**Primary jaw crusher with motor drive**

**Who and why**
- Hard-rock quarries and mines must break blasted rock before it can go on a conveyor.
- We need a stationary jaw crusher with its own electric drive. Volume: 20 a year.

**Targets**
- Feed opening 900 x 1,200 mm, within 5%; lumps up to 650 mm.
- At least 250 t/h at a closed setting of 150 mm, in rock up to 250 MPa.
- Closed setting adjustable from 110 to 180 mm on site, within one shift, with hand tools and a light hoist.
- A piece of uncrushable steel in the feed must not wreck frame, shaft or bearings.
- Main bearings: 12,000 h.
- Crushing faces and chamber sides renewable without welding.

**Limits**
- Installed space 5.5 m long, 4.5 m wide, 3.5 m high.
- 55 t dry in total; the site crane lifts 30 t.
- Supply 400 V, 50 Hz, three phases; motor up to 125 kW, started with the chamber empty.

**Environment**
- Outdoors, in abrasive dust.
- The belt or gear drive needs its own guard. The site fences the whole machine.

**Must fit**
- Concrete foundation over a discharge pit. Eight M48 bolts in two rows 1,670 mm apart; along each row at 0, 255, 2,405 and 2,660 mm. Slide rails can be cast in.
- Feed chute: three M24 bolts, 420 mm apart.
- The site's 24 V safety relay: a latching emergency stop with two break contacts.

**Who makes it**
- A heavy-machinery builder with plate cutting, bending, welding, stress relief, large milling, turning, grinding and hardening. Outside foundries pour iron, carbon steel and low-alloy steel; forges, moulders and the usual component suppliers are available.

## Design

**What one stroke must do**

I start from power. A 110 kW motor leaves margin under the 125 kW limit. At about 220 strokes a minute it gives 30 kJ a stroke. If the force rises evenly over a 35 mm closing stroke, that is 2 x 30 kJ / 0.035 m = 1.7 MN. I design for 1.9 MN at the middle of the jaw. On 250 MPa rock that force fails about 7,600 mm² of contact, so the plates get teeth that touch a lump in a few places, with crests facing roots to bend it.

**Making the foot move**

A double-toggle machine keeps the eccentric away from the rock, but needs a second toggle, a pitman and a second shaft. With another 800 mm toggle in line, the frame grows from 3.45 to 4.25 m, and nothing in the brief calls for that. I take a single toggle: the eccentric shaft carries the jaw's top and the toggle steers its foot.

The toggle's slope decides the stroke. With a level toggle the foot mostly goes up and down, and an 18 mm throw opens the outlet only about 7 mm. Rising at 30 degrees, the same throw gives about 35 mm. The price is shaft load. Moments about the eccentric give a toggle thrust of 1.9 MN x 1,328 / 1,178 = 2.14 MN, and the jaw then presses the shaft down with 1.94 MN. That load goes into the saddles, not the bearing caps.

The jaw leans 27 degrees and the fixed plate 3 degrees toward it, so the mean nip angle is 24 degrees. At each stroke the rock drops about 35 / tan 24° = 79 mm. Output is 0.168 m x 1.2 m x 0.079 m x 220 x 60 x 1.6 t/m³, about 335 t/h.

**A piece that breaks first**

A solid iron toggle, 990 x 80 mm, would need some 66 MN to crush; the shaft would go long before. I mill windows across its middle and leave three struts of 38 x 80 mm. At working thrust they carry 2.14 MN / 9,120 mm² = 235 MPa. I estimate that they break between 5 and 7.7 MN. Grey iron suits this because it breaks instead of bending.

**Setting the gap without loading a screw**

The toggle's horizontal thrust is 1.86 MN. Two M48 screws alone would see 0.93 MN / 1,470 mm² = 630 MPa at every stroke. So the screws only move a cast block, and 9.53 mm shims behind it take the thrust to the rear wall. One shim changes the gap by about 14 mm. Four give 150 mm, none about 204, eight about 95. The toggle also lifts the block with 1.07 MN, which two guide ribs take on machined pads, at 56 MPa with the block fully back. Sprung wedges below hold the block up against them.

**Frame**

A one-piece steel casting would exceed 20 t, for 20 frames a year. I weld the frame from S355 plate and two cast saddles, stress-relieve it, and only then machine the saddles, beds and pads, so that welding distortion is cut away. The side plates are 88.9 mm thick and 1,320 mm apart. The front wall is 152.4 mm plate with ribs 295 mm deep at 400 mm pitch. One rib makes its strip 5.7 times as stiff for 18% more steel; a bare slab would need about 270 mm.

**Jaw, shaft and wheels**

The swing jaw is cast steel, hollow between ribs. The castings use foam patterns in full moulds, which suits 20 a year: closed shapes need no split pattern or draft. Machined faces carry stock.

The shaft is 42CrMo4 forged bar, turned about two axes and ground. Jaw bearings of 280 mm bore pass over the 240 mm journals, since 120 + 18 = 138 mm is inside their 140 mm radius. Bending at the 280 mm seats is 0.97 MN x 289 mm / 2.16 x 10⁶ mm³ = 130 MPa.

A four-pole motor would need a pulley of about 260 mm on my 1,760 mm wheel, too small for D-section belts, which want 355. An eight-pole motor at 730 rpm allows 530 mm, and the shaft turns at 220 rpm. Eleven belts wrap the pulley by 153 degrees. Two iron flywheels store an estimated 840 kJ, so a 30 kJ stroke slows them by under 2%. Locking assemblies rated at 37 kN m hold them.

**What the rock wears**

Manganese steel would outlast anything else on the jaws, but the only steels our foundries pour are carbon and low-alloy. I use cast 42CrMo4, hardened. The plates turn end for end, and wedges hold them in dovetails. The chamber sides are bolted 60 mm plates of 450 HB steel.

I buy the motor, bearings, sleeves, belts, locking assemblies, thermometers, junction box and stop button. The button sits at the rear, where the gap is set.

**Getting it together**

The welded frame goes down first, then the block and the side liners. The jaw is built up aside with shaft, bearings and toggle. It is craned in with its foot hauled forward, then let back until the toggle lies in its seat. Caps, fixed plate, screws and shims follow, then the rods whose springs, at 22 kN each, keep the toggle seated. The wheels go on, then the far wheel's hood, in two halves that slide in from front and rear, and the drive guard's back, which is split at the shaft to slide in behind its wheel. The motor shifts 110 mm inward for the belts, the hood is lowered over them, and the motor is wired last.

**Check against the brief**

- Feed opening: met. It is 1,200 mm wide and 888 mm between the crests' top ends, and never under about 865 mm at the finest setting, with 855 allowed. A 650 mm lump enters.
- Output and 250 MPa rock: to be tested; 335 t/h is my sum.
- Setting: met, about 95 to 204 mm for the 110 to 180 asked. Each screw needs some 480 N m and a shim weighs 35 kg. The one-shift limit is to be tested.
- Uncrushable steel: to be tested by breaking a cast strut in a press. At 7.7 MN the shaft sees about 470 MPa, roughly where so thick a bar yields, and the skin of the jaw's barrel may begin to yield, so bearing clearance must be checked after each break. Before release the struts must be narrowed until neither yields, and the frame worked out at their breaking load.
- Bearing life: to be tested; I estimate 15,000 h for the jaw bearings. The frame bearings' life has yet to be worked out.
- Renewable faces and sides: met. The feed lip and the bar above the fixed plate's wedge are welded, and rock slides over both.
- Space: met, at 5.01 m long with the belts fully taken up, 4.12 m wide over the far flywheel's hood and 3.08 m high, within 5.5 x 4.5 x 3.5 m.
- Mass: an estimated 47 to 50 t against 55 t, so the first machine must be weighed. The bare frame, the heaviest lift, is an estimated 21.5 t against the crane's 30 t.
- Motor: met, 110 kW at 400 V, with 125 kW allowed. The flywheels' run-up with the chamber empty is still to be calculated.
- Outdoor dust: to be tested. Labyrinths seal the bearings and wipers the toggle seats; the motor is IP55.
- Drive guard: met. A mesh with 100 mm openings, 67 mm off the wheel, would pass a hand, so the guard's front is closed sheet. The far flywheel would lie bare behind the site's fence, so it has a fixed hood on two arms, bolted to the frame's top flanges. The hood ends some 150 mm above the holes through which the toggle seats are greased and the jaw's parking bar goes in. The hand holes and the return springs stay open, and depend on the site's fence.
- Foundation, chute and stop circuit: met, with 56 mm holes for M48 in rows 1,670 mm apart, at 0, 255, 2,405 and 2,660 mm, 26 mm for M24 at 420 mm, and a latching button with two break contacts.

Three weak spots remain. The jaw plates will wear faster than manganese steel; I must ask the buyer whether such plates may be bought in. At the finest setting the nip angle in the upper chamber reaches 27 to 28 degrees, where slippery rock may ride up; if it does, the moving plate needs a flatter belly. And only the frame bearings have thermometers; the jaw bearings have none, and must get them.

design.py (build123d, millimetres) builds the pieces and their assembly, and ends with product, the parts list, where each made piece names the folder of its shop programs. Its other words: bodies: what moves as one, the first standing still; joins: how the copies of a body hold; joints: a tree, each at 0 in the pose drawn; holds_by: the pair that keeps a setting, or hand, or load; loose: taken away before the rest moves; stops: copies that meet at the end of a range; loops: pins that close a linkage; couples: gears, screws, belts and cables; springs: their two ends; order: each copy with the way it comes from, and how far; show: about six seconds of the product at work; stands: false if it is held, hung or bolted down; mounted: what a wall, door or bench holds; along: threaded on before the wire is fixed; yearly: how many are made in a year; spec: the ratings, loads, sizes and flows of such a product; drives: what moves each axis; tools: tool points with their payload; harnesses: wires and cables with their ends, holds and runs, cut to length. Part 1 of 5:

FILE: design.py
"""Single-toggle jaw crusher, feed opening 900 x 1200, with its belt drive, guard and motor."""

from collections import namedtuple
from math import acos, atan2, cos, degrees, hypot, radians, sin, sqrt, tan

from build123d import *


# Sizes that go together
Point = namedtuple("Point", "u v")
Round = namedtuple("Round", "d length")
Bore = namedtuple("Bore", "d depth")
Flat = namedtuple("Flat", "width thickness")
Oblong = namedtuple("Oblong", "length width")
Block = namedtuple("Block", "length width height")
Annulus = namedtuple("Annulus", "bore outside width")
Flanged = namedtuple("Flanged", "body length flange flange_h")
Key = namedtuple("Key", "width height depth length")
Coil = namedtuple("Coil", "outside wire fitted free turns")
Port = namedtuple("Port", "spot thread pitch depth way")
Rail = namedtuple("Rail", "brim crown height sheet")
TeeSlot = namedtuple("TeeSlot", "throat room lip room_h")

# Stock thicknesses
GASKET_T, SHEET, SHIM_T, CLEAT_T, STRAP_T = 0.5, 4.76, 9.53, 12.7, 19.05
GUSSET_T, RIB_T, FLANGE_T, LUG_T, SIDE_T, WALL_T = 31.75, 38.1, 50.8, 57.15, 88.9, 152.4

# Chamfers of turned pieces: a broken edge, a lead-in, a rim
EDGE, LEAD_IN, RIM_EDGE = 1, 2, 3

# Frame: x = 0 is the side plates' front edge, y = 0 the middle of the chamber
SIDES = FAR, NEAR = 1, -1
FRAME_L, FRAME_H, INSIDE = 3450, 2150, 660
SIDE_Y, OUTSIDE = INSIDE + SIDE_T / 2, INSIDE + SIDE_T
SHAFT_X, SHAFT_Z = 2245, 2095
SETBACK = 120
FOOT_T, FOOT_W, FOOT_OUT = SIDE_T, 279.4, 920
ANCHOR_XS, ANCHOR_Y, ANCHOR_D = (395, 650), 835, 56
FLANGE_W = 152.4
FLANGE_Z = SHAFT_Z - FLANGE_T
TOP_GUSSET, FOOT_GUSSET = (150, 25, 360), (170, 30, 393.7)  # root, tip, height
TOP_GUSSET_XS = (155, 697, 1239, 2900, 3295)
FOOT_GUSSET_XS = (160, 1350, 3290)
LUG_Z, LUG_REACH, LUG_R, LUG_HOLE, LUG_DROP = 1980, 127, 50.8, 55, 250
TOP_PLATE_X, TOP_PLATE_EDGE, TOP_PLATE_BOW = 600, 15, 105
FRONT_X = 415
RIB_W, RIB_PITCH, SILL_T = FRONT_X - SETBACK, 400, 82.55
SILL_Z = FOOT_T + SILL_T
BAY_H, TOP_BAY_Z = RIB_PITCH - RIB_T, SILL_Z + 4 * RIB_PITCH
WEB_WAIST, WEB_TOE, WEB_LAND = 185, 70, 5
WEB_YS, TOP_WEB_YS = (-340, 0, 340), (-414, -138, 138, 414)
LIP_APEX, LIP_SLOPE, LIP_W, LIP_L = Point(402, FRAME_H + 266.7), 48.5, 355.6, 1230
LIP_GUSSET_YS, LIP_HOLE_YS, LIP_HOLE_AT, LIP_HOLE_D = (-557, -218, 218, 557), (-420, 0, 420), 85, 26
HAND_HOLE, HAND_HOLE_D, HAND_FRAME, HAND_FRAME_R, HAND_SCREWS = (3075, 1832), 240, 290, 30, 220
SADDLE_EAR, SADDLE_DROP, SADDLE_FOOT, POST_X = 130, 420, 230, 400
SADDLE_KNEE_R, SADDLE_FOOT_R, SEAM_BEVEL = 60, 100, 25
REAR_RIB_Z, REAR_WEB_YS = 440, (-440, 0, 440)
REAR_H = REAR_RIB_Z + 3 * RIB_PITCH
BED_W, SHIM_BED_W, BED_DEPTH = 1060, 1010, 5  # the machined beds on the front and the rear wall, and how deep the rear one is sunk
RUN_OUT, RUN_OUT_DEPTH, RUN_OUT_R = 50, 6, 20  # the relief at the foot of each bed, in which the cutter ends clear of the ledge
GREASE_HOLE_D = 120

# Bearing caps
CAP_R, CAP_W, EAR_X, EAR_H, EAR_R = 312, 240, 452, 80, 15
CAP_RIB_T, CAP_RIB_X, CAP_EDGE = 30, 425, 8
STUD_X, STUD_Y, STUD_L = 375, 810, 200
STUD_IN, STUD_THREAD, STUD_HOLE = 50, 56, 62
DOWEL_Y, DOWEL_D, DOWEL_L, DOWEL_ROOM, DOWEL_PLAY = 725, 30, 80, 45, 0.02
NIPPLE_ANGLE, SPOT_DEPTH = 30, 3
GREASE_PORT, SEAT_PORT, PROBE_PORT = Port(24, 10, 1, 15, 6), Port(None, 10, 1, 12, 8), Port(30, 14, 1.5, 22, 7)
ROD_PORT, JAW_PORT = GREASE_PORT._replace(spot=16, way=9), GREASE_PORT._replace(way=8)

# Bearing thermometers under the saddles, and their cables' way along the frame to its rear
PROBE_Y, PROBE_REACH, PROBE_STEM, PROBE_HEX, PROBE_BODY = 800, 66, Round(6, 60), (19, 8), Round(16, 36)
PROBE_CABLE_D, SITE_CABLE_D, CABLE_SLACK = 5.7, 9.5, 1.007  # slack: cable length over span
CABLE_STAND, CABLE_Z = PROBE_Y - OUTSIDE, REAR_H - RIB_T / 2
RAIL_W, RAIL_T, RAIL_BEND, RAIL_FOOT, RAIL_L, TIE_PITCH = 25.4, 6.35, 12, 80, 240, 105
RAIL_STAND, RAIL_XS, RAIL_YS = CABLE_STAND - PROBE_CABLE_D / 2 - RAIL_T, (2445, 2800, 3155), (515, 260)
CABLE_HOLE, CABLE_BUSH = 25, (30, 2, 12, 18)  # bush: flange, its height, shank's length, bore

# Earth stud on the far side plate's rear edge
EARTH_BOSS, EARTH_Z, EARTH_TAP_DEPTH, EARTH_STUD_L, EARTH_STUD_IN, EARTH_RAIL_Z, EARTH_LEAD_D = Round(50.8, 48), 450, 28, 40, 18, 230, 10

# Junction box with the stop button, on the two top rear ribs; its z points rearward and its y up
JBOX_W, JBOX_L, JBOX_H, JBOX_Z = 160, 260, 70, 1550
JBOX_LID, JBOX_WALL, JBOX_R, JBOX_CORNER = 20, 5, 8, Oblong(35, 20)
JBOX_SCREWS, JBOX_FOOT, LID_SCREWS, LID_TAP_DEPTH, JBOX_SINK = (110, 240), 12, (140, 240), 16, Bore(11, 8)
JBOX_PLATE_W, JBOX_PLATE_TOP, JBOX_PLATE_FOOT = 200, 140, REAR_H - RIB_PITCH - RIB_T - JBOX_Z
STRIP_Y, STRIP_L, STRIP_SCREWS, STRIP_BOSS, STRIP_TAP_DEPTH = 10, 120, 100, Round(14, 11), 9
DIN_RAIL = Rail(35, 27, 7.5, 1)  # IEC 60715
TERMINALS, TERMINAL_PITCH, TERMINAL_L, TERMINAL_H, TERMINAL_ENTRY = 8, 5.2, 48, 40, 35
SITE_ENTRY, GLAND_H, GLAND_SEAL, JACKET_IN = 25, 25, 13, 25
STOP_HOLE, STOP_NOTCH_W, STOP_OVER_NOTCH = 22.5, 3.2, 24.1  # IEC 60947-5-1
STOP_Y, STOP_TRAVEL, STOP_STEM_D, STOP_BLOCK = -70, 5, 14, Block(40, 30, 22)
STOP_DISC, STOP_BEZEL, STOP_NECK, STOP_COLLAR, STOP_CAP = Round(60, 1.5), Round(30, 10), Round(22, 20), Round(18, 3), Round(40, 14)

# Shaft and bearings; y is counted from the middle outward
THROW = 18
BODY_D, WHEEL_SEAT_D = 340, 220
JAW_BEARING, JAW_BEARING_Y = Annulus(280, 460, 180), 400  # ISO 15, 24156
FRAME_BEARING, FRAME_BEARING_Y = Annulus(260, 480, 174), 692  # ISO 15, 23252K, taper 1:12
JOURNAL_D, SLEEVE_L, LOCK_NUT, TAB_WASHER = 240, 211, Round(330, 34), Round(340, 3)  # adapter OH2352H, Tr260x4
SLEEVE_ROOM = Bore(278, 11)
NUT_SLOT, TAB_W, TAB_H = 24, 22, 15
BAFFLE_T, BAFFLE_DISC, CRANK_FILLET, SHAFT_FILLET, SEAT_FILLET, SHAFT_LEAD_IN = 30, 20, 25, 15, 3, 4
CENTRE_HOLE = (10, 21.2, 20)  # DIN 332 A: pilot, mouth, depth
CRANK_Y, JOURNAL_Y, HUB_Y, SHAFT_END = 645, 906, 960, 1340
WHEEL_KEY, PULLEY_KEY = Key(50, 28, 17, 180), Key(32, 18, 11, 220)  # DIN 6885
KEY_Y = 1080
OIL_PORT, OIL_WAY_R, OIL_GROOVE_Y, OIL_GROOVE, OIL_OUTLET = Port(None, 14, 1.5, 18, 10), 70, 520, (16, 1), 8  # groove: radius, depth
END_PLAY, FLOAT = 0.3, 5
SNUG, SLIP, KEY_GRIP, BEARING_GRIP, BEARING_PLAY, WHEEL_PLAY, PULLEY_GRIP = 0.05, 0.1, 0.03, 0.08, 0.08, 0.02, 0.04
RING_GRIP, BUSH_GRIP, EYE_BUSH_GRIP, EYE_BUSH_PLAY = 0.12, 0.1, 0.07, 0.16  # the eye bush's bore closes by 0.06 as it is pressed in
SEAL_R, SEAL_RIM, SEAL_GAP, SEAL_LIFT = 156, 215, 2, 3
SEAL_TONGUES, TONGUE_W, TONGUE_H, SEAL_DISC = (168, 192), 10, 13, 20
SEAL_PULLER_R, SEAL_PULLER_ANGLES, SEAL_PULLER_DEPTH = 173, range(0, 360, 90), 17
LIP_R, LIP_T, ABUT_R = 150, 14, 218
JAW_COVER_R, JAW_COVER_T, JAW_COVER_DISH, JAW_COVER_SCREW_R, JAW_ABUT_R = 270, 25, -5, 250, 210
COVER_R, COVER_T, COVER_DISH, COVER_SCREW_R = 300, 35, 10, 274
COVER_SCREW_ANGLES, JACKING_ANGLES = [22.5 + 45 * k for k in range(8)], (90, 270)
JAW_COVER_SINK, JAW_COVER_TAP_DEPTH = Bore(26, 16), 36

# Flywheels
WHEEL_Y, WHEEL_R, WHEEL_W, WHEEL_WEB = 1226, 888, 444, 100
HUB_R, HUB_NOSE_R, HUB_END = 190, 180, 1346
WEB_HOLE_D, WEB_HOLE_R, WEB_HOLE_TURN = 190, 540, 12.5
PLAIN_WHEEL, GROOVED_WHEEL = (783, 12, WEB_HOLE_TURN), (773, 50, -WEB_HOLE_TURN)  # inside of the rim, blend to the web, first hole
WEIGHT_R, WEIGHT_ARC, WEIGHT_H = 680, 40, 100
END_PLATE_D, END_PLATE_T, END_BOSS_D, END_BOSS_H = 344, 24, 176, 22
END_SCREW_R, END_SCREW_ANGLES = 45, (-22.5, 157.5)
END_PILOT_H, END_SINK, END_TAP_DEPTH = 4, Bore(33, 25), 56
HUB_LOCK, HUB_LOCK_SCREWS, HUB_LOCK_HEAD = Annulus(WHEEL_SEAT_D, 285, 50), 26, Round(24, 16)

# Swing jaw, in its own frame: origin on the eccentric, z up along the jaw, x toward its back
JAW_ANGLE = 27
JAW_HALF, BARREL_HALF = 590, 595
BARREL_R, BARREL_SHIFT, BARREL_Y = 282, 10, 330
WAIST_R, WAIST_SHIFT, WAIST_Y = 250, 35, 280
BULGE_R, BULGE_SHIFT, BULGE_ANGLE, BULGE_RAMP = 290, 38, -20, 60
EYE_Y, EYE_T, EYE_H, EYE_R, EYE_HOLE, EYE_FOOT = 480, 36, 315, 48, 44, 75
BROW_X, BROW_H, SHIELD_X, SHIELD_H = -328, 35, -280, 282
JAW_FACE, JAW_BACK, JAW_SKIN, JAW_BACK_SKIN = -205, 200, 100, 55
WEDGE_Z, PLATE_Z, MOVING_L = -285, -368, 1920
TOE_H, TOE_LAND, TOE_Z, TOE_SOLE = 50, 20, -2360, 170  # the jaw plate overhangs the toe, even with its teeth worn off
CORE_R, SHOULDER_R, SHOULDER_Y = 180, 205, 350
CELL_YS = ((-520, -322), (-262, -30), (30, 262), (322, 520))
CELL_ZS = ((-760, -280), (-1170, -820), (-1560, -1230))
CELL_R, CORE_HOLE, CORE_HOLE_ZS = 30, (230, 130), (-610, -995, -1390)
WEDGE_BOLT_YS, WEDGE_BOLT_Z = (-438, -146, 146, 438), -333
SHIELD_BOLT_YS, SHIELD_BOLT_Z, SHIELD_BOLT_RELIEF, SHIELD_EYE_YS = (-292, 292), -235, Bore(33, 290), (-450, 450)
BOSS_X, WEDGE_BOSS_D, SHIELD_BOSS_D, CAST_FILLET = JAW_BACK + 12, 115, 70, 10
TEE_SLOT = TeeSlot(28, 46, 14, 19)
HAUL_AT, PARK_AT, PARK_HOLE_D, PARK_SLOT, PARK_SWING = Point(20, -2100), Point(20, -1390), 65, Oblong(130, 80), 2.5

# Jaw plates and cheek plates
PLATE_W, TOOTH_PITCH, TOOTH_H, CREST_W, ROOT_W, ROOT_R = 1190, 82.5, 40, 35, 12.5, 8
DOVETAIL = 15
MOVING_T, MOVING_BELLY = 100, 27
FIXED_T, FIXED_Z, FIXED_L, FIXED_LEAN = 155, 160, 1700, 3  # its top leans toward the jaw, for a nip of 24 degrees
RECESS, RECESS_PITCH, RECESS_DEPTH = (260, 340, 40), Oblong(370, 540), 25
LIFT_SLOT, LIFT_POCKET_D, FIXED_LIFT_X, MOVING_LIFT_X = Oblong(100, 36), 120, 600, 240  # for a hammer-head lifting key
JAW_KEY, BACKING_T = Block(600, 76.2, STRAP_T), 28
KEY_SLOT_W, KEY_SLOT_DEPTH, KEY_SLOT_MOUTH, KEY_SLOT_R = JAW_KEY.width + 0.4, 25, 10, 6
HOOK_KEY, HOOK_SINK, HOOK_SEAT_R, HOOK_SLOT_DEPTH = Block(300, JAW_KEY.width, 44.45), 12.7, 10, 38  # the fixed jaw plate's key
HOOK_LIP, HOOK_ANGLE, HOOK_PLAY, HOOK_ROOM = Point(100, 5), 45, 8, Block(100, 120, 45)  # the lip that it catches: from the plate's middle, over its back
HOOK_SCREW_XS, HOOK_SCREW_SINK, HOOK_TAP_DEPTH = (170, 330), Bore(26, 22), 32
FIXED_PLATE = (FIXED_L, FIXED_T, 0, 14, FIXED_LIFT_X, True)  # length, body, belly, teeth, lifting slots from the middle, whether it is hooked
MOVING_PLATE = (MOVING_L, MOVING_T, MOVING_BELLY, 15, MOVING_LIFT_X, False)
FRONT_BACK = FRONT_X + WALL_T
FIXED_X = FRONT_BACK + BACKING_T
LEDGE_W, ABUTMENT_Z, ABUTMENT_W, ABUTMENT_H, ABUTMENT_BEVEL = 127, 1950, 88.9, 101.6, 55
WEDGE_DRAW, FIXED_WEDGE_T, HEAD_PLAY, HEAD_POCKET_R = 15, 150, 3, 7
FIXED_BOLT_YS, FIXED_BOLT_Z, FIXED_BOLT_L, BACKING_HOLE, BOLT_SLEEVE = (-276, 0, 276), 1902, 520, 45, Round(76.2, 80)
BOLT_SPRING = Coil(90, 17.46, 115, 133, 3)
CHEEK_T, CHEEK_TOP, CHEEK_NOSE, CHEEK_R = 60, 2000, 1836, 65
CHEEK_SPLIT, CHEEK_HEEL, CHEEK_POCKET, CHEEK_CLIP = 950, 1060, 28, 120
PAD_H, PAD_L, PAD_R, UPPER_PAD_ZS, LOWER_PAD_ZS = 6, 120, 20, (1040, 1280), (250, 850)
CHEEK_X, CHEEK_STOP, CHEEK_STOP_Z = FRONT_BACK + PAD_H, (76.2, 1300), 170
UPPER_CHEEK_LIFT, LOWER_CHEEK_LIFT = (1100, 1850), (910, 850)
UPPER_CHEEK_BOLTS, LOWER_CHEEK_BOLTS = ((912, 1802), (1143, 1160)), ((1041, 742), (928, 228))

# Toggle, setting gear and tension rods
TOGGLE_AT, TOGGLE_L, TOGGLE_RISE, SEAT_RISE = Point(300, -1700), 800, 30, 32
TOGGLE_R, TOGGLE_T, TOGGLE_W = 50, 80, 990
STRUTS, STRUT_W, WINDOW_L, WINDOW_R, SLING_HOLE_D, SLING_PITCH = 3, 38, 100, 30, 40, (640, 800)
SEAT_HALF, SEAT_FLOOR, SEAT_FACE, SEAT_LIP = 500, 135, 55, 22
SEAT_W, SEAT_NECK, SEAT_EDGE, SLOT_R, HEEL_W, HEEL_DEPTH = 170, 136, 4, 4, 320, 245
KEEPER_W, KEEPER_SCREW_AT, KEEPER_SCREW_YS = 76.2, 115, (-350, 0, 350)
SEAT_EYE_X, SEAT_PORT_X, SEAT_PORT_REACH, GREASE_GROOVE, NIPPLE_HOLE = -108, -72, SEAT_HALF + 10, (6, 3, 900), 30  # groove: radius, depth, length
WIPER_L, WIPER_T, WIPER_LIP, WIPER_BAR, WIPER_SCREW_AT, WIPER_SCREW_YS = 2 * SEAT_HALF - EDGE, 6, 46.5, Flat(22.225, 14.287), 82, (-420, -140, 140, 420)
WIPER_SPACER, WIPER_HOLE = Annulus(8.4, 12, 5), 12.5
SEAT_END_REACH, SEAT_END_BACK, SEAT_END_W, SEAT_END_SCREW = 40, 122, 300, Point(-92, 118)
BLOCK_TOP, BLOCK_SOLE, BLOCK_BACK, BLOCK_BROW, WING_X, BLOCK_HALF = 300, -160, 420, 120, 180, INSIDE - 8  # the side plates stay as welded
WING_SHORT = 25
WAY_XS, WAY_YS, WAY_Z, WAY_PLAY = (172, 330), (540, 625), BLOCK_TOP - 10, 0.5  # the machined pad under each guide rib, and the block's play at its flank
BLOCK_EYES = [(220, s * 245, BLOCK_TOP) for s in SIDES]
BLOCK_CORE, BLOCK_CORE_X, BLOCK_CORE_YS = (100, 150), 290, (-380, -105, 105, 380)
SHIMS = 4  # for a closed gap of 150, from crest to root; none give about 204, and four more, which are supplied loose, give about 95
SETTING, OVERTRAVEL = SHIMS * SHIM_T, 10  # the block is jacked past the finest setting to let the last shim in and out
FORWARD = SETTING + OVERTRAVEL
SHIM_W, SHIM_SLOT, SHIM_EAR, SHIM_EYE = 1000, 56, (160, 90), 40
SHELF_X, SHELF_T, SHELF_DROP, SHIM_LEDGE = 60, 101.6, 40, 88.9
GUIDE_X, GUIDE_W, GUIDE_H, GUIDE_LIP, GUIDE_SOLE = 80, 127, 200, 30, BLOCK_TOP + 6
LOCK_X, LOCK_L, LOCK_W, LOCK_T, LOCK_SLOPE = 380, 200, 76.2, 60, 1 / 20
LOCK_Y, LOCK_TRACK = INSIDE - GUIDE_W / 2, LOCK_W + 0.6
LOCK_STUD_D, LOCK_STUD_L, LOCK_STUD_IN, LOCK_STUD_HOLE, LOCK_THREAD, LOCK_TAP_DEPTH = 24, 400, 40, 32, 46, 56
DISC_SPRING, DISC_SPRINGS, DISC_STACK_FITTED, DISC_STACK_FREE = Annulus(25.4, 50, 3), 8, 26.2, 32.8  # DIN 2093 A 50: 12 kN
JACK_YS, JACK_Z, JACK_D, JACK_PITCH, JACK_L, JACK_THREAD = (-240, 240), 150, 48, 5, 315, 180
JACK_NUT, JACK_COLLAR, COLLAR_PLAY, JACK_STEM = Flanged(80, 75, 100, 20), Round(80, 25), 0.8, 100
JACK_FLATS, JACK_HEX_L, JACK_HEX_RUN_OUT, JACK_FLAT_ANGLES = 36, 45, 8, range(0, 360, 60)
JACK_BORES = Bore(52, JACK_THREAD), Bore(JACK_NUT.body, JACK_NUT.length + 2), Bore(JACK_NUT.flange + 2, JACK_NUT.flange_h)  # in the block
THRUST_CAP, THRUST_SCREWS, THRUST_BORE, COLLAR_ROOM = 152.4, 105, 48.2, Bore(JACK_COLLAR.d + 2, JACK_COLLAR.length + 2 * SHEET + COLLAR_PLAY)
ROD_YS, ROD_D, ROD_L, ROD_THREAD, ROD_HOLE = (-292, 292), 48, 1920, 300, 100
CLEVIS_AT, CLEVIS_R, CLEVIS_GAP, CLEVIS_T, PIN_D, PIN_L = Point(-140, -245), 62, 77, 35, 38, 200
ROD_EYE_H, ROD_EYE_W, ROD_EYE_L, ROD_IN, ROD_PITCH, ROD_EYE_THREAD = 95.25, 76.2, 130, 66, 5, 110
ROD_SOCKET, THREAD_RELIEF, BUSH_D, BUSH_L = 82, Round(48.5, 12), 48, 76
SPRING = Coil(212, 31.75, 460, 560, 8)
SPRING_SEAT_D, SPRING_SEAT_T, SPIGOT_D, SPIGOT_H, SPIGOT_TAPER = 220, 25, 144, 25, 3
SEAT_PILOT_H, SEAT_PILOT_BORE, ROD_BUSH_D, ROD_BUSH_L = 20, 70, 80, 45
THROAT_D, THROAT_L, THROAT_FLARE = ROD_D + 1, 16, 3

# Belt drive: ISO 4183 section D
BELTS, GROOVE_PITCH, GROOVE_W, GROOVE_ANGLE, GROOVE_OVER, GROOVE_UNDER = 11, 37, 27, 38, 8, 20
BELT_OVER, BELT_UNDER = 7, 12
GROOVE_ZS = [(k - (BELTS - 1) / 2) * GROOVE_PITCH for k in range(BELTS)]
PULLEY_R = 273
PULLEY_RIM_R, PULLEY_HUB_R, PULLEY_WEB, PULLEY_BLEND, PULLEY_PLATE_D, PULLEY_PULLER_R, PULLER_ANGLES = 215, 115, 70, 20, 170, 90, (0, 180)

# Motor; its y is counted outward from the shaft's shoulder
MOTOR_X, MOTOR_Z = 4315, 450
MOTOR_Y = WHEEL_Y + WHEEL_W / 2
MOTOR_SHAFT_D, MOTOR_SHAFT_L, MOTOR_NECK_D = 130, 250, 150
MOTOR_R, MOTOR_FRONT, MOTOR_END, COWL_R, COWL_ROUND = 380, 125, 1137, 400, 200
FIN_START, FIN_T, FIN_ANGLES = 185, 14, range(-45, 71, 5)
COWL_SLOTS, COWL_SLOT_W, COWL_SLOT_START, COWL_HOLE = 30, 7, 990, Bore(70, 60)
MOTOR_FOOT_YS, MOTOR_FOOT_W, MOTOR_FOOT_T, MOTOR_HOLE_X, MOTOR_HOLE_D = (292, 817), 232, 58, 365, 35
MOTOR_LEG = [(238, 0), (415, 0), (415, MOTOR_FOOT_T), (305, MOTOR_FOOT_T), (220, 200), (135, 175)]
BOX_W, BOX_L, BOX_Y, BOX_TOP, ENTRY_X, ENTRY_Z, ENTRY_D = 160, 196, 549, 495, 36, 430, 40
BOX_WALL, BOX_FLOOR, ENTRY_WALL, ENTRY_L, INSERT_L, MOTOR_CABLE_D = 7, 386, 23, 20, 12, 31.4
ENTRY_Y = BOX_Y + BOX_L / 2
POST_Y, POST_Z, POST_PITCH, POST_H, BOARD_W, BARRIER_T, LUG_PALM = 480, 435, 23, 18, 36, 3, 2
LOW_POST_Y, LOW_POST_Z, SENSOR_BLOCK = 520, 400, (24, 28)
EARTH_AT, SENSOR_AT = (-ENTRY_X, LOW_POST_Z, LOW_POST_Y), (ENTRY_X, LOW_POST_Z, LOW_POST_Y)

# Guard
GUARD_R, GUARD_TAIL_R, GUARD_BACK = 982, 400, 972
GUARD_FRONT = 1520
SKIRT_ANGLE_L, SKIRT_ANGLE_Z = 3240, 819
TAB_XS, TAB, TAB_HOLE = (1340, 2995, 4650), Oblong(120, 50.8), 18
CLEAT, CLEAT_L, HUB_HOLE_D, UPRIGHT_LEG, UPRIGHT_L, UPRIGHT_X = 50.8, 200, 400, 38.1, 2700, 625
SPLICE_ZS = (400, 1100, 3030)
HOOD_ARM, HOOD_ARM_PITCH, HOOD_SCREWS = Block(760, 127, GUSSET_T), 70, [(CLEAT_L / 4, 300), (CLEAT_L / 4, 850)]  # of the far flywheel's hood
HOOD_ARM_X, HOOD_ARM_YS = GUARD_R + HOOD_ARM.width / 2, [OUTSIDE + FLANGE_W / 2 + s * HOOD_ARM_PITCH / 2 for s in SIDES]
LET_OFF, TAKE_UP, SHAFT_ROOM = 110, 100, 90  # the motor's shift on the foundation's rails, to fit and to tighten the belts; the room round its axis
SHROUD_D, SHROUD_WALL, SHROUD_GAP, SHROUD_PLATE, SHROUD_CORNER = 165.1, 3, GUARD_FRONT - MOTOR_Y - 16, (585, 560, 30), (265, 120)
SHROUD_FLANGE_D, SHROUD_SCREW_R, SHROUD_SCREW_ANGLES, SHROUD_TAP_DEPTH = 280, 120, range(45, 360, 90), 24
SHROUD_BORE, SHROUD_L = SHROUD_D - 2 * SHROUD_WALL, MOTOR_FRONT - SHROUD_GAP - 2 * SHEET

# Fasteners by thread: across flats, head height, nut height, thin nut height, washer bore, outside and thickness, clearance hole
METRIC = {
    6: (10, 4, 5.2, 3.2, 6.4, 12, 1.6, 6.6),
    8: (13, 5.3, 6.8, 4, 8.4, 16, 1.6, 9),
    12: (18, 7.5, 10.8, 6, 13, 24, 2.5, 13.5),
    16: (24, 10, 14.8, 8, 17, 30, 3, 17.5),
    20: (30, 12.5, 18, 10, 21, 37, 3, 22),
    24: (36, 15, 21.5, 12, 25, 44, 4, 26),
    30: (46, 18.7, 25.6, 15, 31, 56, 4, 33),
    36: (55, 22.5, 31, 18, 37, 66, 5, 39),
    48: (75, 30, 38, 24, 52, 92, 8, 52),
}
TAP_DEPTH, COVER_TAP_DEPTH = 42, 46  # of the M20 holes
EYE_DEPTH = {16: 36, 24: 50}  # of the holes for DIN 580 eye bolts and for pullers, by thread
SPLIT_WASHER = {8: Annulus(8.1, 14.8, 2), 12: Annulus(12.2, 21.1, 2.5), 20: Annulus(20.2, 33.6, 4), 24: Annulus(24.5, 40, 5)}  # DIN 127 B
COLLAR_WASHER = {6: Annulus(6.1, 9.9, 1.6), 16: Annulus(16.2, 24.4, 3.5), 20: Annulus(20.2, 30.6, 4.5)}  # DIN 7980, under socket heads
FLATS, HEAD_H, NUT_H, THIN_H, WASHER_BORE, WASHER_D, WASHER_T, CLEAR = ({d: row[k] for d, row in METRIC.items()} for k in range(8))

X, Y, Z = Vector(1, 0, 0), Vector(0, 1, 0), Vector(0, 0, 1)
ON_FLOOR = (Align.CENTER, Align.CENTER, Align.MIN)
HANGING = (Align.CENTER, Align.CENTER, Align.MAX)
FROM_EDGE = (Align.MIN, Align.CENTER, Align.MIN)


def slanted(origin, angle, u, v=0):
    """The point u along and v across a line that leaves origin at angle."""
    c, s = cos(radians(angle)), sin(radians(angle))
    return Point(origin[0] + u * c - v * s, origin[1] + u * s + v * c)


def polar(r, angle):
    return slanted((0, 0), angle, r)


def at_y(point, y=0):
    """A point of the side view, at y."""
    return point[0], y, point[1]


# Places that follow from the sizes
SHAFT_AT, MOTOR_AT, CRANK_AT = (SHAFT_X, SHAFT_Z), (MOTOR_X, MOTOR_Z), (SHAFT_X, SHAFT_Z + THROW)
CHEEK_LEAN = degrees(atan2(CHEEK_NOSE - CHEEK_HEEL, CHEEK_TOP - FOOT_T))
HEEL_ANGLE, BLOCK_ANGLE = JAW_ANGLE + SEAT_RISE, 180 + SEAT_RISE
JAW_COVER_Y, COVER_Y = BARREL_HALF + GASKET_T, INSIDE + CAP_W + GASKET_T
CLEVIS = slanted(TOGGLE_AT, HEEL_ANGLE, *CLEVIS_AT)
CLEVIS_HALF = CLEVIS_GAP / 2 + CLEVIS_T
KNEE_AT = slanted(CRANK_AT, -JAW_ANGLE, *TOGGLE_AT)
PIN_X, ROD_Z = slanted(CRANK_AT, -JAW_ANGLE, *CLEVIS)
BLOCK_X, BLOCK_Z = slanted(KNEE_AT, TOGGLE_RISE, TOGGLE_L)
REAR_X = BLOCK_X + BLOCK_BACK + SETTING
REAR_FACE = REAR_X - BED_DEPTH
REAR_BACK = REAR_FACE + WALL_T
REAR_EDGE = REAR_BACK + RIB_W
CABLE_AT = (REAR_EDGE + CABLE_STAND, CABLE_Z)
POST_HOLE = (0, CABLE_STAND - FLANGE_W / 2, CABLE_Z - FOOT_T)
SPRING_X = REAR_BACK + SPRING_SEAT_T
SPRING_END = SPRING_X + SPRING.fitted
WAYS_END, STOP_X = REAR_FACE - BLOCK_X, WING_X - FORWARD
SHELF_Z, LOCK_STUD_Z = BLOCK_Z + BLOCK_SOLE - SHELF_DROP, BLOCK_Z + BLOCK_SOLE - LOCK_T / 2
FIXED_MIDDLE, FIXED_TOP = (slanted((FIXED_X, FIXED_Z), 90 - FIXED_LEAN, length) for length in (FIXED_L / 2, FIXED_L))
GREASE_HOLES = slanted(KNEE_AT, SEAT_RISE, SEAT_PORT_X), slanted((BLOCK_X, BLOCK_Z), BLOCK_ANGLE, SEAT_PORT_X)
PARK_HOLE = slanted(SHAFT_AT, -JAW_ANGLE - PARK_SWING, *PARK_AT)
CENTRES = hypot(MOTOR_X - SHAFT_X, MOTOR_Z - SHAFT_Z)
DRIVE_ANGLE = degrees(atan2(MOTOR_Z - SHAFT_Z, MOTOR_X - SHAFT_X))
GUARD_NORMAL = DRIVE_ANGLE + degrees(acos((GUARD_R - GUARD_TAIL_R) / CENTRES))
RATIO = (WHEEL_R - GROOVE_OVER) / (PULLEY_R - GROOVE_OVER)
ANCHOR_PLACES = [(end * (FRAME_L / 2 - x), ANCHOR_Y - FOOT_OUT) for end in SIDES for x in ANCHOR_XS]
THRUST_SCREW_PLACES = [(y + a * THRUST_SCREWS / 2, BLOCK_Z + JACK_Z + b * THRUST_SCREWS / 2) for y in JACK_YS for a in SIDES for b in SIDES]
CLEAT_INSET = SHEET + CLEAT / 2
CLEAT_PLACES = [  # middle and the way to the hood
    *[(slanted(SHAFT_AT, 180, GUARD_R - CLEAT_INSET, v), 180) for v in (140, 1040, 1940)],
    *[(slanted(SHAFT_AT, GUARD_NORMAL, GUARD_R - CLEAT_INSET, -v), GUARD_NORMAL) for v in (200, 1300, 2400)],
    (slanted(MOTOR_AT, 0, GUARD_TAIL_R - CLEAT_INSET, -300), 0),
]
SPLICE_PLACES = [(Point(SHAFT_X - CLEAT_L / 4, z), 90) for z in SPLICE_ZS]  # cleats across the back panel's joint


# Sketches and features that several pieces share


def outline(corners, plane=Plane.XY):
    """A closed sketch through corners (u, v) or (u, v, radius)."""
    with BuildSketch(plane) as sketch:
        Polygon(*[c[:2] for c in corners], align=None)
        for u, v, radius in (c for c in corners if len(c) == 3):
            fillet(sketch.vertices().sort_by_distance((u, v, 0))[0], radius)
    return sketch.sketch


def side_view(y=0):
    return Plane.XZ.offset(-y)


def section(corners):
    """Half a section (r, z) of a piece that is round about z."""
    return outline(corners, Plane.XZ)


def facing(point, way):
    """A place at point whose z points along way."""
    return Location(Plane(point, x_dir=Y if abs(way.Y) < 0.5 else X, z_dir=way))


def drill(places, way, d, depth):
    """Holes in the piece being built, from each place along way."""
    with Locations(*[facing(p, way) for p in places]):
        Cylinder(d / 2, depth, align=ON_FLOOR, mode=Mode.SUBTRACT)


def bolt_circle(r, z, angles=COVER_SCREW_ANGLES):
    return [(*polar(r, a), z) for a in angles]


def four_corners(along_x, along_y):
    return [(a * along_x / 2, b * along_y / 2) for a in SIDES for b in SIDES]


def flat_bar(along_x, across, high):
    with BuildPart() as bar:
        Box(along_x, across, high, align=FROM_EDGE)
    return bar.part


def ring(outside, bore, length):
    with BuildPart() as piece:
        Cylinder(outside / 2, length, align=ON_FLOOR)
        Hole(bore / 2)
    return piece.part


# A turned piece: its outside and its bore as corners (r, z) with z rising, and the sections of the grooves in its faces
Profile = namedtuple("Profile", "outside inside grooves", defaults=((), ()))


def to_axis(corners):
    return [(0, corners[0][1]), *corners, (0, corners[-1][1])]


def turned(profile):
    with BuildPart() as piece:
        revolve(section(to_axis(profile.outside)), Axis.Z)
        if profile.inside:
            revolve(section(to_axis(profile.inside)), Axis.Z, mode=Mode.SUBTRACT)
        for groove in profile.grooves:
            revolve(section(groove), Axis.Z, mode=Mode.SUBTRACT)
    return piece.part


def land(d, low, high, low_edge=EDGE, high_edge=EDGE, way=-1):
    """One diameter of a turned piece from low to high, with the chamfers at its two ends."""
    r = d / 2
    return list(dict.fromkeys([(r + way * low_edge, low), (r, low + low_edge), (r, high - high_edge), (r + way * high_edge, high)]))


def bore_land(*sizes):
    return land(*sizes, way=1)


def band(u0, u1, v0, v1):
    return [(u0, v0), (u1, v0), (u1, v1), (u0, v1)]


# Frame


def saddle_corners(x=0, z=0):
    """The saddle's outline in the side plate, from its rear top corner round below to the front."""
    rear = [(EAR_X, 0), (EAR_X, -SADDLE_EAR - SADDLE_KNEE_R, SADDLE_KNEE_R), (SADDLE_FOOT, -SADDLE_DROP, SADDLE_FOOT_R)]
    return [(x + u, z + v, *r) for u, v, *r in rear] + [(x - u, z + v, *r) for u, v, *r in rear[::-1]]


SIDE_CORNERS = [(0, FOOT_T), (FRAME_L, FOOT_T), (FRAME_L, SHAFT_Z), *saddle_corners(*SHAFT_AT), (TOP_PLATE_X, SHAFT_Z), (TOP_PLATE_X, FRAME_H), (0, FRAME_H)]


def make_side_plate():
    with BuildPart() as plate:
        extrude(outline(SIDE_CORNERS), SIDE_T / 2, both=True)
        with Locations(HAND_HOLE):
            Hole(HAND_HOLE_D / 2)
        with Locations(*UPPER_CHEEK_BOLTS, *LOWER_CHEEK_BOLTS):
            Hole(CLEAR[30] / 2)
        with Locations(CABLE_AT):
            Hole(CABLE_HOLE / 2)
        with Locations(*GREASE_HOLES):  # in line with the toggle seats' nipples, which point away from the guard
            Hole(GREASE_HOLE_D / 2)
        with Locations(PARK_HOLE):  # a bar of 60, pushed through plates and jaw from the far side, holds the jaw forward while the toggle is changed
            Hole(PARK_HOLE_D / 2)
    return plate.part


def make_foot():
    with BuildPart() as foot:
        Box(FRAME_L - 2 * SETBACK, FOOT_W, FOOT_T, align=(Align.CENTER, Align.MAX, Align.MIN))
        with Locations(*ANCHOR_PLACES):
            Hole(ANCHOR_D / 2)  # for M48 foundation bolts
    return foot.part


def top_flange(length, arm_x):
    """On the far side, its two M20 holes take an arm of the flywheel's hood."""
    with BuildPart() as flange:
        add(flat_bar(length, FLANGE_W, FLANGE_T))
        drill([(arm_x, s * HOOD_ARM_PITCH / 2, FLANGE_T) for s in SIDES], -Z, 20, TAP_DEPTH)
    return flange.part


def make_front_flange():
    return top_flange(SHAFT_X - EAR_X - SETBACK, SHAFT_X - HOOD_ARM_X - SETBACK)


def make_rear_flange():
    return top_flange(FRAME_L - SHAFT_X - EAR_X, HOOD_ARM_X - EAR_X)


def gusset(root, tip, height, thickness):
    with BuildPart() as piece:
        extrude(outline([(0, 0), (root, 0), (tip, height), (0, height)]), thickness / 2, both=True)
    return piece.part


def make_top_gusset():
    return gusset(*TOP_GUSSET, GUSSET_T)


def make_foot_gusset():
    return gusset(*FOOT_GUSSET, FLANGE_T)


def make_saddle_post():  # the front one
    return flat_bar(FLANGE_T, FLANGE_W, SHAFT_Z - SADDLE_EAR - FOOT_T)


def make_rear_saddle_post():  # a thermometer's cable passes through it
    with BuildPart() as post:
        add(make_saddle_post())
        drill([POST_HOLE], X, CABLE_HOLE, FLANGE_T)
    return post.part


def make_lifting_lug():  # one at each top corner of the frame, which is lifted on all four with a spreader
    eye = (-LUG_REACH, 0)
    underside = slanted(eye, -degrees(atan2(LUG_DROP, LUG_REACH) + acos(LUG_R / hypot(LUG_DROP, LUG_REACH))), LUG_R)
    with BuildPart() as lug:
        with BuildSketch():
            with BuildLine():
                Polyline((-LUG_REACH, LUG_R), (0, LUG_R), (0, -LUG_DROP), underside)
                ThreePointArc(underside, (-LUG_REACH - LUG_R, 0), (-LUG_REACH, LUG_R))
            make_face()
        extrude(amount=LUG_T / 2, both=True)
        with Locations(eye):
            Hole(LUG_HOLE / 2)
    return lug.part


def end_wall(height):
    with BuildPart() as wall:
        Box(WALL_T, 2 * INSIDE, height, align=FROM_EDGE)
        chamfer(wall.edges().filter_by(Axis.Z), SEAM_BEVEL)  # for K seams to the side plates, dressed flush
    return wall.part


def make_front_wall():
    with BuildPart() as wall:
        add(end_wall(FRAME_H - FLANGE_T - FOOT_T))
        drill([(0, y, FIXED_BOLT_Z - FOOT_T) for y in FIXED_BOLT_YS], X, CLEAR[36], WALL_T)
    return wall.part


# The backing plate's face: the relief at its foot, the fixed jaw plate's leaning bed, and an upright land for wedge and abutment
BACKING_LAND, BACKING_H = FIXED_TOP.u - FRONT_BACK, ABUTMENT_Z + ABUTMENT_H - FIXED_Z
BACKING_FOOT = [(BACKING_T - RUN_OUT_DEPTH, z) for z in (0, RUN_OUT)]
BACKING_BED = [(BACKING_T + RUN_OUT * tan(radians(FIXED_LEAN)), RUN_OUT), (BACKING_LAND, FIXED_TOP.v - FIXED_Z)]
BACKING_BOLTS = [(0, y, FIXED_BOLT_Z - FIXED_Z) for y in FIXED_BOLT_YS]
LEDGE_SLOPE = tan(radians(DOVETAIL - FIXED_LEAN))

# The hook key and its seat, about the middle of that bed: x points down the bed, and z out of it
ON_BACKING = Plane(at_y(slanted((BACKING_T, 0), 90 - FIXED_LEAN, FIXED_L / 2)), x_dir=at_y(polar(-1, 90 - FIXED_LEAN)), z_dir=at_y(polar(1, -FIXED_LEAN)))
HOOK_TOP, HOOK_SLOPE = HOOK_KEY.height - HOOK_SINK, tan(radians(HOOK_ANGLE))
HOOK_TIP, HOOK_NECK, HOOK_ROOT = (HOOK_LIP.u + HOOK_PLAY - (z - HOOK_LIP.v) * HOOK_SLOPE for z in (HOOK_TOP, 0, -HOOK_SINK))
HOOK_END = HOOK_TIP + HOOK_KEY.length
HOOK_SEAT = [(*corner, HOOK_SEAT_R) for corner in band(HOOK_NECK - HOOK_SEAT_R, HOOK_END + HOOK_SEAT_R, -(HOOK_KEY.width + SLIP) / 2, (HOOK_KEY.width + SLIP) / 2)]


def make_backing_plate():
    with BuildPart() as plate:
        extrude(outline([(0, 0), *BACKING_FOOT, *BACKING_BED, (BACKING_LAND, BACKING_H), (0, BACKING_H)], side_view()), BED_W / 2, both=True)
        drill(BACKING_BOLTS, X, BACKING_HOLE, BACKING_LAND)
        extrude(outline(HOOK_SEAT, ON_BACKING), HOOK_SINK, both=True, mode=Mode.SUBTRACT)
        drill([ON_BACKING.from_local_coords((x, 0, -HOOK_SINK)) for x in HOOK_SCREW_XS], -ON_BACKING.z_dir, 16, HOOK_TAP_DEPTH)
    return plate.part


def make_jaw_ledge():  # the dovetailed seat under the fixed jaw plate
    height = FIXED_Z - FOOT_T
    corners = [(0, 0), (LEDGE_W, 0), (LEDGE_W, height + (LEDGE_W - BACKING_T) * LEDGE_SLOPE), (BACKING_T, height), (0, height)]
    with BuildPart() as ledge:
        extrude(outline(corners, side_view()), BED_W / 2, both=True)
        chamfer(ledge.edges().filter_by(Axis.Y).group_by(Axis.X)[0], SEAM_BEVEL)  # for a K seam to the front wall, dressed flush
    return ledge.part


def make_wedge_abutment():
    with BuildPart() as abutment:
        add(flat_bar(ABUTMENT_W, BED_W, ABUTMENT_H))
        chamfer(abutment.edges().filter_by(Axis.Y).group_by(Axis.X)[0], SEAM_BEVEL)  # for a K seam to the backing plate, dressed flush
        chamfer(abutment.edges().filter_by(Axis.Y).group_by(Axis.X)[-1].sort_by(Axis.Z)[-1], ABUTMENT_BEVEL)  # the feed slides over it
    return abutment.part


def make_sill():
    return flat_bar(RIB_W, 2 * INSIDE, SILL_T)


def make_wall_rib():
    return flat_bar(RIB_W, 2 * INSIDE, RIB_T)


def upright_web(height):
    toe = WEB_WAIST + WEB_TOE
    with BuildPart() as web:
        Box(toe, height, RIB_T, align=(Align.MIN, Align.MIN, Align.CENTER))
        with BuildSketch():
            with Locations((toe, height / 2)):
                SlotOverall(height - 2 * WEB_LAND, 2 * WEB_TOE, rotation=90)
        extrude(amount=RIB_T, both=True, mode=Mode.SUBTRACT)
    return web.part


def make_wall_web():
    return upright_web(BAY_H)


def make_top_web():
    return upright_web(FRAME_H - FLANGE_T - TOP_BAY_Z)


def make_top_plate():
    with BuildPart() as plate:
        with BuildSketch():
            with BuildLine():
                Polyline((TOP_PLATE_EDGE, -INSIDE), (TOP_PLATE_X, -INSIDE), (TOP_PLATE_X, INSIDE), (TOP_PLATE_EDGE, INSIDE))
                ThreePointArc((TOP_PLATE_EDGE, INSIDE), (TOP_PLATE_EDGE - TOP_PLATE_BOW, 0), (TOP_PLATE_EDGE, -INSIDE))
            make_face()
        extrude(amount=FLANGE_T)
    return plate.part


def make_lip_gusset():
    height, slope = LIP_APEX.v - FRAME_H, tan(radians(LIP_SLOPE))
    with BuildPart() as piece:
        extrude(outline([(-height * slope, 0), (height / slope, 0), (0, height)]), FLANGE_T / 2, both=True)
    return piece.part


def make_feed_lip():
    with BuildPart() as lip:
        Box(LIP_W, LIP_L, FLANGE_T, align=FROM_EDGE)
        with Locations(*[(LIP_HOLE_AT, y) for y in LIP_HOLE_YS]):
            Hole(LIP_HOLE_D / 2)  # for the feed chute's M24 bolts
    return lip.part


def make_hand_hole_frame():  # a doubler welded round the hand hole, tapped M12 for a blank or a dust duct
    with BuildPart() as frame:
        with BuildSketch():
            RectangleRounded(HAND_FRAME, HAND_FRAME, HAND_FRAME_R)
        extrude(amount=STRAP_T)
        Hole(HAND_HOLE_D / 2)
        with GridLocations(HAND_SCREWS, HAND_SCREWS, 2, 2):
            Hole(12 / 2)
    return frame.part


SHIM_BED_FOOT = [(y, z + SHELF_Z - FOOT_T, RUN_OUT_R) for y, z in band(-SHIM_BED_W / 2 - RUN_OUT_R, SHIM_BED_W / 2 + RUN_OUT_R, 0, RUN_OUT)]


def make_rear_wall():
    with BuildPart() as wall:
        add(end_wall(REAR_H - FOOT_T))
        with Locations((0, 0, SHELF_Z - FOOT_T)):  # the shims' bed, milled parallel to the bearings' bores
            Box(BED_DEPTH, SHIM_BED_W, REAR_H - SHELF_Z, align=FROM_EDGE, mode=Mode.SUBTRACT)
        extrude(outline(SHIM_BED_FOOT, Plane.YZ), BED_DEPTH + RUN_OUT_DEPTH, dir=X, mode=Mode.SUBTRACT)
        drill([(0, y, BLOCK_Z + JACK_Z - FOOT_T) for y in JACK_YS], X, CLEAR[JACK_D], WALL_T)
        drill([(WALL_T, y, z - FOOT_T) for y, z in THRUST_SCREW_PLACES], -X, 20, TAP_DEPTH)
        drill([(0, s * LOCK_Y, LOCK_STUD_Z - FOOT_T) for s in SIDES], X, LOCK_STUD_HOLE, WALL_T)
        drill([(0, y, ROD_Z - FOOT_T) for y in ROD_YS], X, ROD_HOLE, WALL_T)
    return wall.part


def lock_track(x0, x1):
    """The room for a locking wedge between the block's sole and the shelf, about the toggle's rear axis."""
    return [*[(x, BLOCK_SOLE - LOCK_T + (x - LOCK_X) * LOCK_SLOPE) for x in (x0, x1)], (x1, BLOCK_SOLE), (x0, BLOCK_SOLE)]


def make_block_shelf():  # a locking wedge climbs in its groove, and takes up the 3 either way by which welding may leave it high or low
    with BuildPart() as shelf:
        with Locations((SHELF_X, 0, BLOCK_SOLE - SHELF_DROP - SHELF_T)):
            Box(WAYS_END - SHELF_X, GUIDE_W, SHELF_T, align=FROM_EDGE)
        extrude(outline(lock_track(SHELF_X, WAYS_END), side_view()), LOCK_TRACK / 2, both=True, mode=Mode.SUBTRACT)
    return shelf.part


def make_shim_ledge():
    return flat_bar(SHIM_LEDGE, SHIM_W, FLANGE_T)

def guide_rib(side):
    """The pad under it takes the toggle's lift from the block's wing, and its inner flank guides the block; the lip in front ends the block's travel."""
    lip, top = BLOCK_TOP - GUIDE_LIP, BLOCK_TOP + GUIDE_H
    corners = [(GUIDE_X, lip), (STOP_X, lip), (STOP_X, GUIDE_SOLE), (WAYS_END, GUIDE_SOLE), (WAYS_END, top), (GUIDE_X, top)]
    pad = band(*WAY_XS, *[side * (y - LOCK_Y) for y in WAY_YS])  # it stands clear of lip, side plate and rear wall, for a disc cutter of 250
    with BuildPart() as rib:
        extrude(outline(corners, side_view()), GUIDE_W / 2, both=True)
        wall_face = rib.faces().sort_by(Axis((0, 0, 0), Y * side))[-1]
        chamfer(wall_face.edges().filter_by(Axis.X).sort_by(Axis.Z)[1], SEAM_BEVEL)  # for the seam that takes the lift, dressed flush
        extrude(outline(pad, Plane.XY.offset(WAY_Z)), GUIDE_SOLE - WAY_Z, dir=Z)
    return rib.part


def make_far_guide_rib():
    return guide_rib(FAR)


def make_near_guide_rib():
    return guide_rib(NEAR)


# The line-bored steps of saddle and cap, with their depths from outside: seal lip, labyrinth room, H7 seat of bearing 23252K
HOUSING_BORES = ((2 * LIP_R, CAP_W), (2 * ABUT_R, CAP_W - LIP_T), (FRAME_BEARING.outside, INSIDE + CAP_W - FRAME_BEARING_Y + FLOAT))
STUD_PLACES, DOWEL_PLACES = ([(s * STUD_X, 0, y - INSIDE) for s in SIDES] for y in (STUD_Y, DOWEL_Y))
CAP_PORT, CAP_PORT_WAY = (*polar(CAP_R, 180 - NIPPLE_ANGLE), FRAME_BEARING_Y + FRAME_BEARING.width / 2 - INSIDE), Vector(polar(1, -NIPPLE_ANGLE))
CAP_PORT_REACH, PROBE_AT = CAP_R - FRAME_BEARING.outside / 2 + 10, (0, -CAP_R, PROBE_Y - INSIDE)


def bore_housing():
    for d, depth in HOUSING_BORES:
        drill([(0, 0, CAP_W)], -Z, d, depth)
    drill(bolt_circle(COVER_SCREW_R, CAP_W), -Z, 20, COVER_TAP_DEPTH)


def saddle_body():
    with BuildPart() as body:
        extrude(outline(saddle_corners()), SIDE_T, dir=Z)
        seam = body.edges().filter_by(Plane.XY).filter_by_position(Axis.Y, -SADDLE_DROP - EDGE, -EDGE)
        chamfer(seam, SEAM_BEVEL)  # for the K seam that joins it to the side plate
        with BuildSketch() as boss:
            Circle(CAP_R)
            Rectangle(2 * EAR_X, 2 * SADDLE_EAR)
            split(bisect_by=Plane.XZ)
            fillet([v for v in boss.vertices() if v.Y < -1 and abs(v.X) < CAP_R], CELL_R)
        extrude(amount=CAP_W)
    return body.part


def make_saddle():  # the lower half of a frame bearing's housing; z points outward
    with BuildPart() as saddle:
        add(saddle_body())
        bore_housing()
        drill(STUD_PLACES, -Y, 30, STUD_HOLE)
        drill(DOWEL_PLACES, -Y, DOWEL_D, DOWEL_L / 2)
        drill_port(PROBE_PORT, [PROBE_AT], Y, PROBE_REACH)
    return saddle.part


def cap_body():
    touch = polar(CAP_R, degrees(atan2(EAR_H, CAP_RIB_X) + acos(CAP_R / hypot(EAR_H, CAP_RIB_X))))
    with BuildPart() as body:
        with BuildSketch():
            Circle(CAP_R)
            split(bisect_by=Plane.XZ, keep=Keep.BOTTOM)
            add(outline([(-EAR_X, 0), (EAR_X, 0), (EAR_X, EAR_H, EAR_R), (-EAR_X, EAR_H, EAR_R)]))
        extrude(amount=CAP_W)
        fillet([e for e in body.edges().group_by(Axis.Z)[-1] if e.center().Y > 1], CAP_EDGE)
        extrude(outline([(-CAP_RIB_X, EAR_H), (CAP_RIB_X, EAR_H), touch, (-touch[0], touch[1])]), CAP_RIB_T, dir=Z)
        fillet([e for e in body.edges().group_by(Axis.Z)[0] if e.center().Y > 1], CAP_EDGE)
    return body.part


def make_bearing_cap():  # it is lifted by a bracket on its two upper cover holes
    with BuildPart() as cap:
        add(cap_body())
        bore_housing()
        drill(STUD_PLACES, Y, CLEAR[30], EAR_H)
        drill(DOWEL_PLACES, Y, DOWEL_D + DOWEL_PLAY, DOWEL_ROOM)
        drill_port(GREASE_PORT, [CAP_PORT], CAP_PORT_WAY, CAP_PORT_REACH)
    return cap.part


def drill_port(port, places, way, reach):
    """Spot face, thread, and the drilled way on to the bearing"""
    if port.spot:
        drill(places, way, port.spot, SPOT_DEPTH)
    drill(places, way, port.thread, port.depth)
    drill(places, way, port.way, reach)


def make_cable_rail():  # flat bar that stands on its two turned-in feet
    low, high, end = RAIL_T / 2, RAIL_T / 2 + RAIL_STAND, RAIL_L / 2
    half = [(end - RAIL_FOOT, low), (end, low), (end, high)]
    with BuildPart() as rail:
        with BuildLine() as path:
            FilletPolyline(*[(s * x, 0, z) for s in SIDES for x, z in half[::s]], radius=RAIL_BEND)
        with BuildSketch(Plane.YZ.offset(end - RAIL_FOOT)):
            Rectangle(RAIL_W, RAIL_T, align=(Align.CENTER, Align.MIN))
        sweep(path=path.wire())
    return rail.part


def make_box_plate():  # the junction box is screwed to it
    with BuildPart() as plate:
        with BuildSketch(), Locations((0, JBOX_PLATE_FOOT)):
            RectangleRounded(JBOX_PLATE_W, JBOX_PLATE_TOP - JBOX_PLATE_FOOT, JBOX_R, align=(Align.CENTER, Align.MIN))
        extrude(amount=SHIM_T)
        with Locations(*four_corners(*JBOX_SCREWS)):
            Hole(6 / 2)
    return plate.part


def make_earth_boss():  # M12, with a bare face for the frame's earth lead
    d, height = EARTH_BOSS
    with BuildPart() as boss:
        Cylinder(d / 2, height, align=HANGING)
        drill([(0, 0, 0)], -Z, 12, EARTH_TAP_DEPTH)
    return boss.part


# Chamber


def tooth_corners(body, count):
    """A jaw plate's section: (across, height over its back)."""
    corners = []
    for k in range(count):
        middle, foot = (k - (count - 1) / 2) * TOOTH_PITCH, (TOOTH_PITCH - ROOT_W) / 2
        corners += [(middle - foot, body, ROOT_R), (middle - CREST_W / 2, body + TOOTH_H), (middle + CREST_W / 2, body + TOOTH_H), (middle + foot, body, ROOT_R)]
    corners = [c for c in corners if abs(c[0]) < PLATE_W / 2]
    edge = corners[0][1]
    return [(PLATE_W / 2, 0), (PLATE_W / 2, edge), *corners[::-1], (-PLATE_W / 2, edge), (-PLATE_W / 2, 0)]


def plate_bevel(length, body, belly, end):
    """What the dovetail takes off one end of a jaw plate, in the side view."""
    slope, top = tan(radians(DOVETAIL)), body + belly + 2 * TOOTH_H
    shoulder, toe = length / 2 - body * slope, length / 2 + body * slope
    return [(end * toe, -body), (end * toe, top), (end * shoulder, top), (end * shoulder, body)]


def hook_room():
    """The undercut pocket in which the hook key catches the fixed jaw plate's back"""
    (lip, land), (length, width, depth) = HOOK_LIP, HOOK_ROOM
    corners = [(lip, -depth), (lip + length, -depth), (lip + length, depth, CAST_FILLET), (lip - (depth - land) * HOOK_SLOPE, depth, KEY_SLOT_R), (lip, land, KEY_SLOT_R)]
    with BuildPart() as room:
        extrude(outline(corners, side_view()), width / 2, both=True)
        fillet([e for e in room.edges().filter_by(Plane.XZ) if e.center().Z > EDGE - depth], SLOT_R)
    return room.part


def plate_casting(length, body, belly, teeth, lift_x, hooked, stock=0):
    """A jaw plate on its back, with its teeth along x; stock lies on its back and ends."""
    half = length / 2
    stations = [(-half, 0), (0, belly), (half, 0)] if belly else [(-half, 0), (half, 0)]
    with BuildPart() as recess:
        with BuildSketch():
            RectangleRounded(*RECESS)
        extrude(amount=RECESS_DEPTH, both=True)
        fillet(recess.edges().group_by(Axis.Z)[-1], 2 * CAST_FILLET)
    with BuildPart() as plate:
        loft([outline(tooth_corners(body + rise, teeth), Plane.YZ.offset(x)) for x, rise in stations], ruled=True)
        extrude(outline(band(-half - 2 * stock, half + 2 * stock, -stock, body / 2), side_view()), PLATE_W / 2, both=True)
        for end in SIDES:
            extrude(outline(plate_bevel(length + 2 * stock, body, belly, end), side_view()), PLATE_W, both=True, mode=Mode.SUBTRACT)
        with GridLocations(*RECESS_PITCH, 4, 2):
            add(recess.part, mode=Mode.SUBTRACT)
        if hooked:
            with PolarLocations(0, 2):
                add(hook_room(), mode=Mode.SUBTRACT)
        with BuildSketch(), GridLocations(2 * lift_x, (teeth - 8) * TOOTH_PITCH, 2, 2):  # four teeth in from each side; the lifting key turns in the recess
            SlotOverall(*LIFT_SLOT)
        extrude(amount=body + belly + TOOTH_H, mode=Mode.SUBTRACT)
    return plate.part
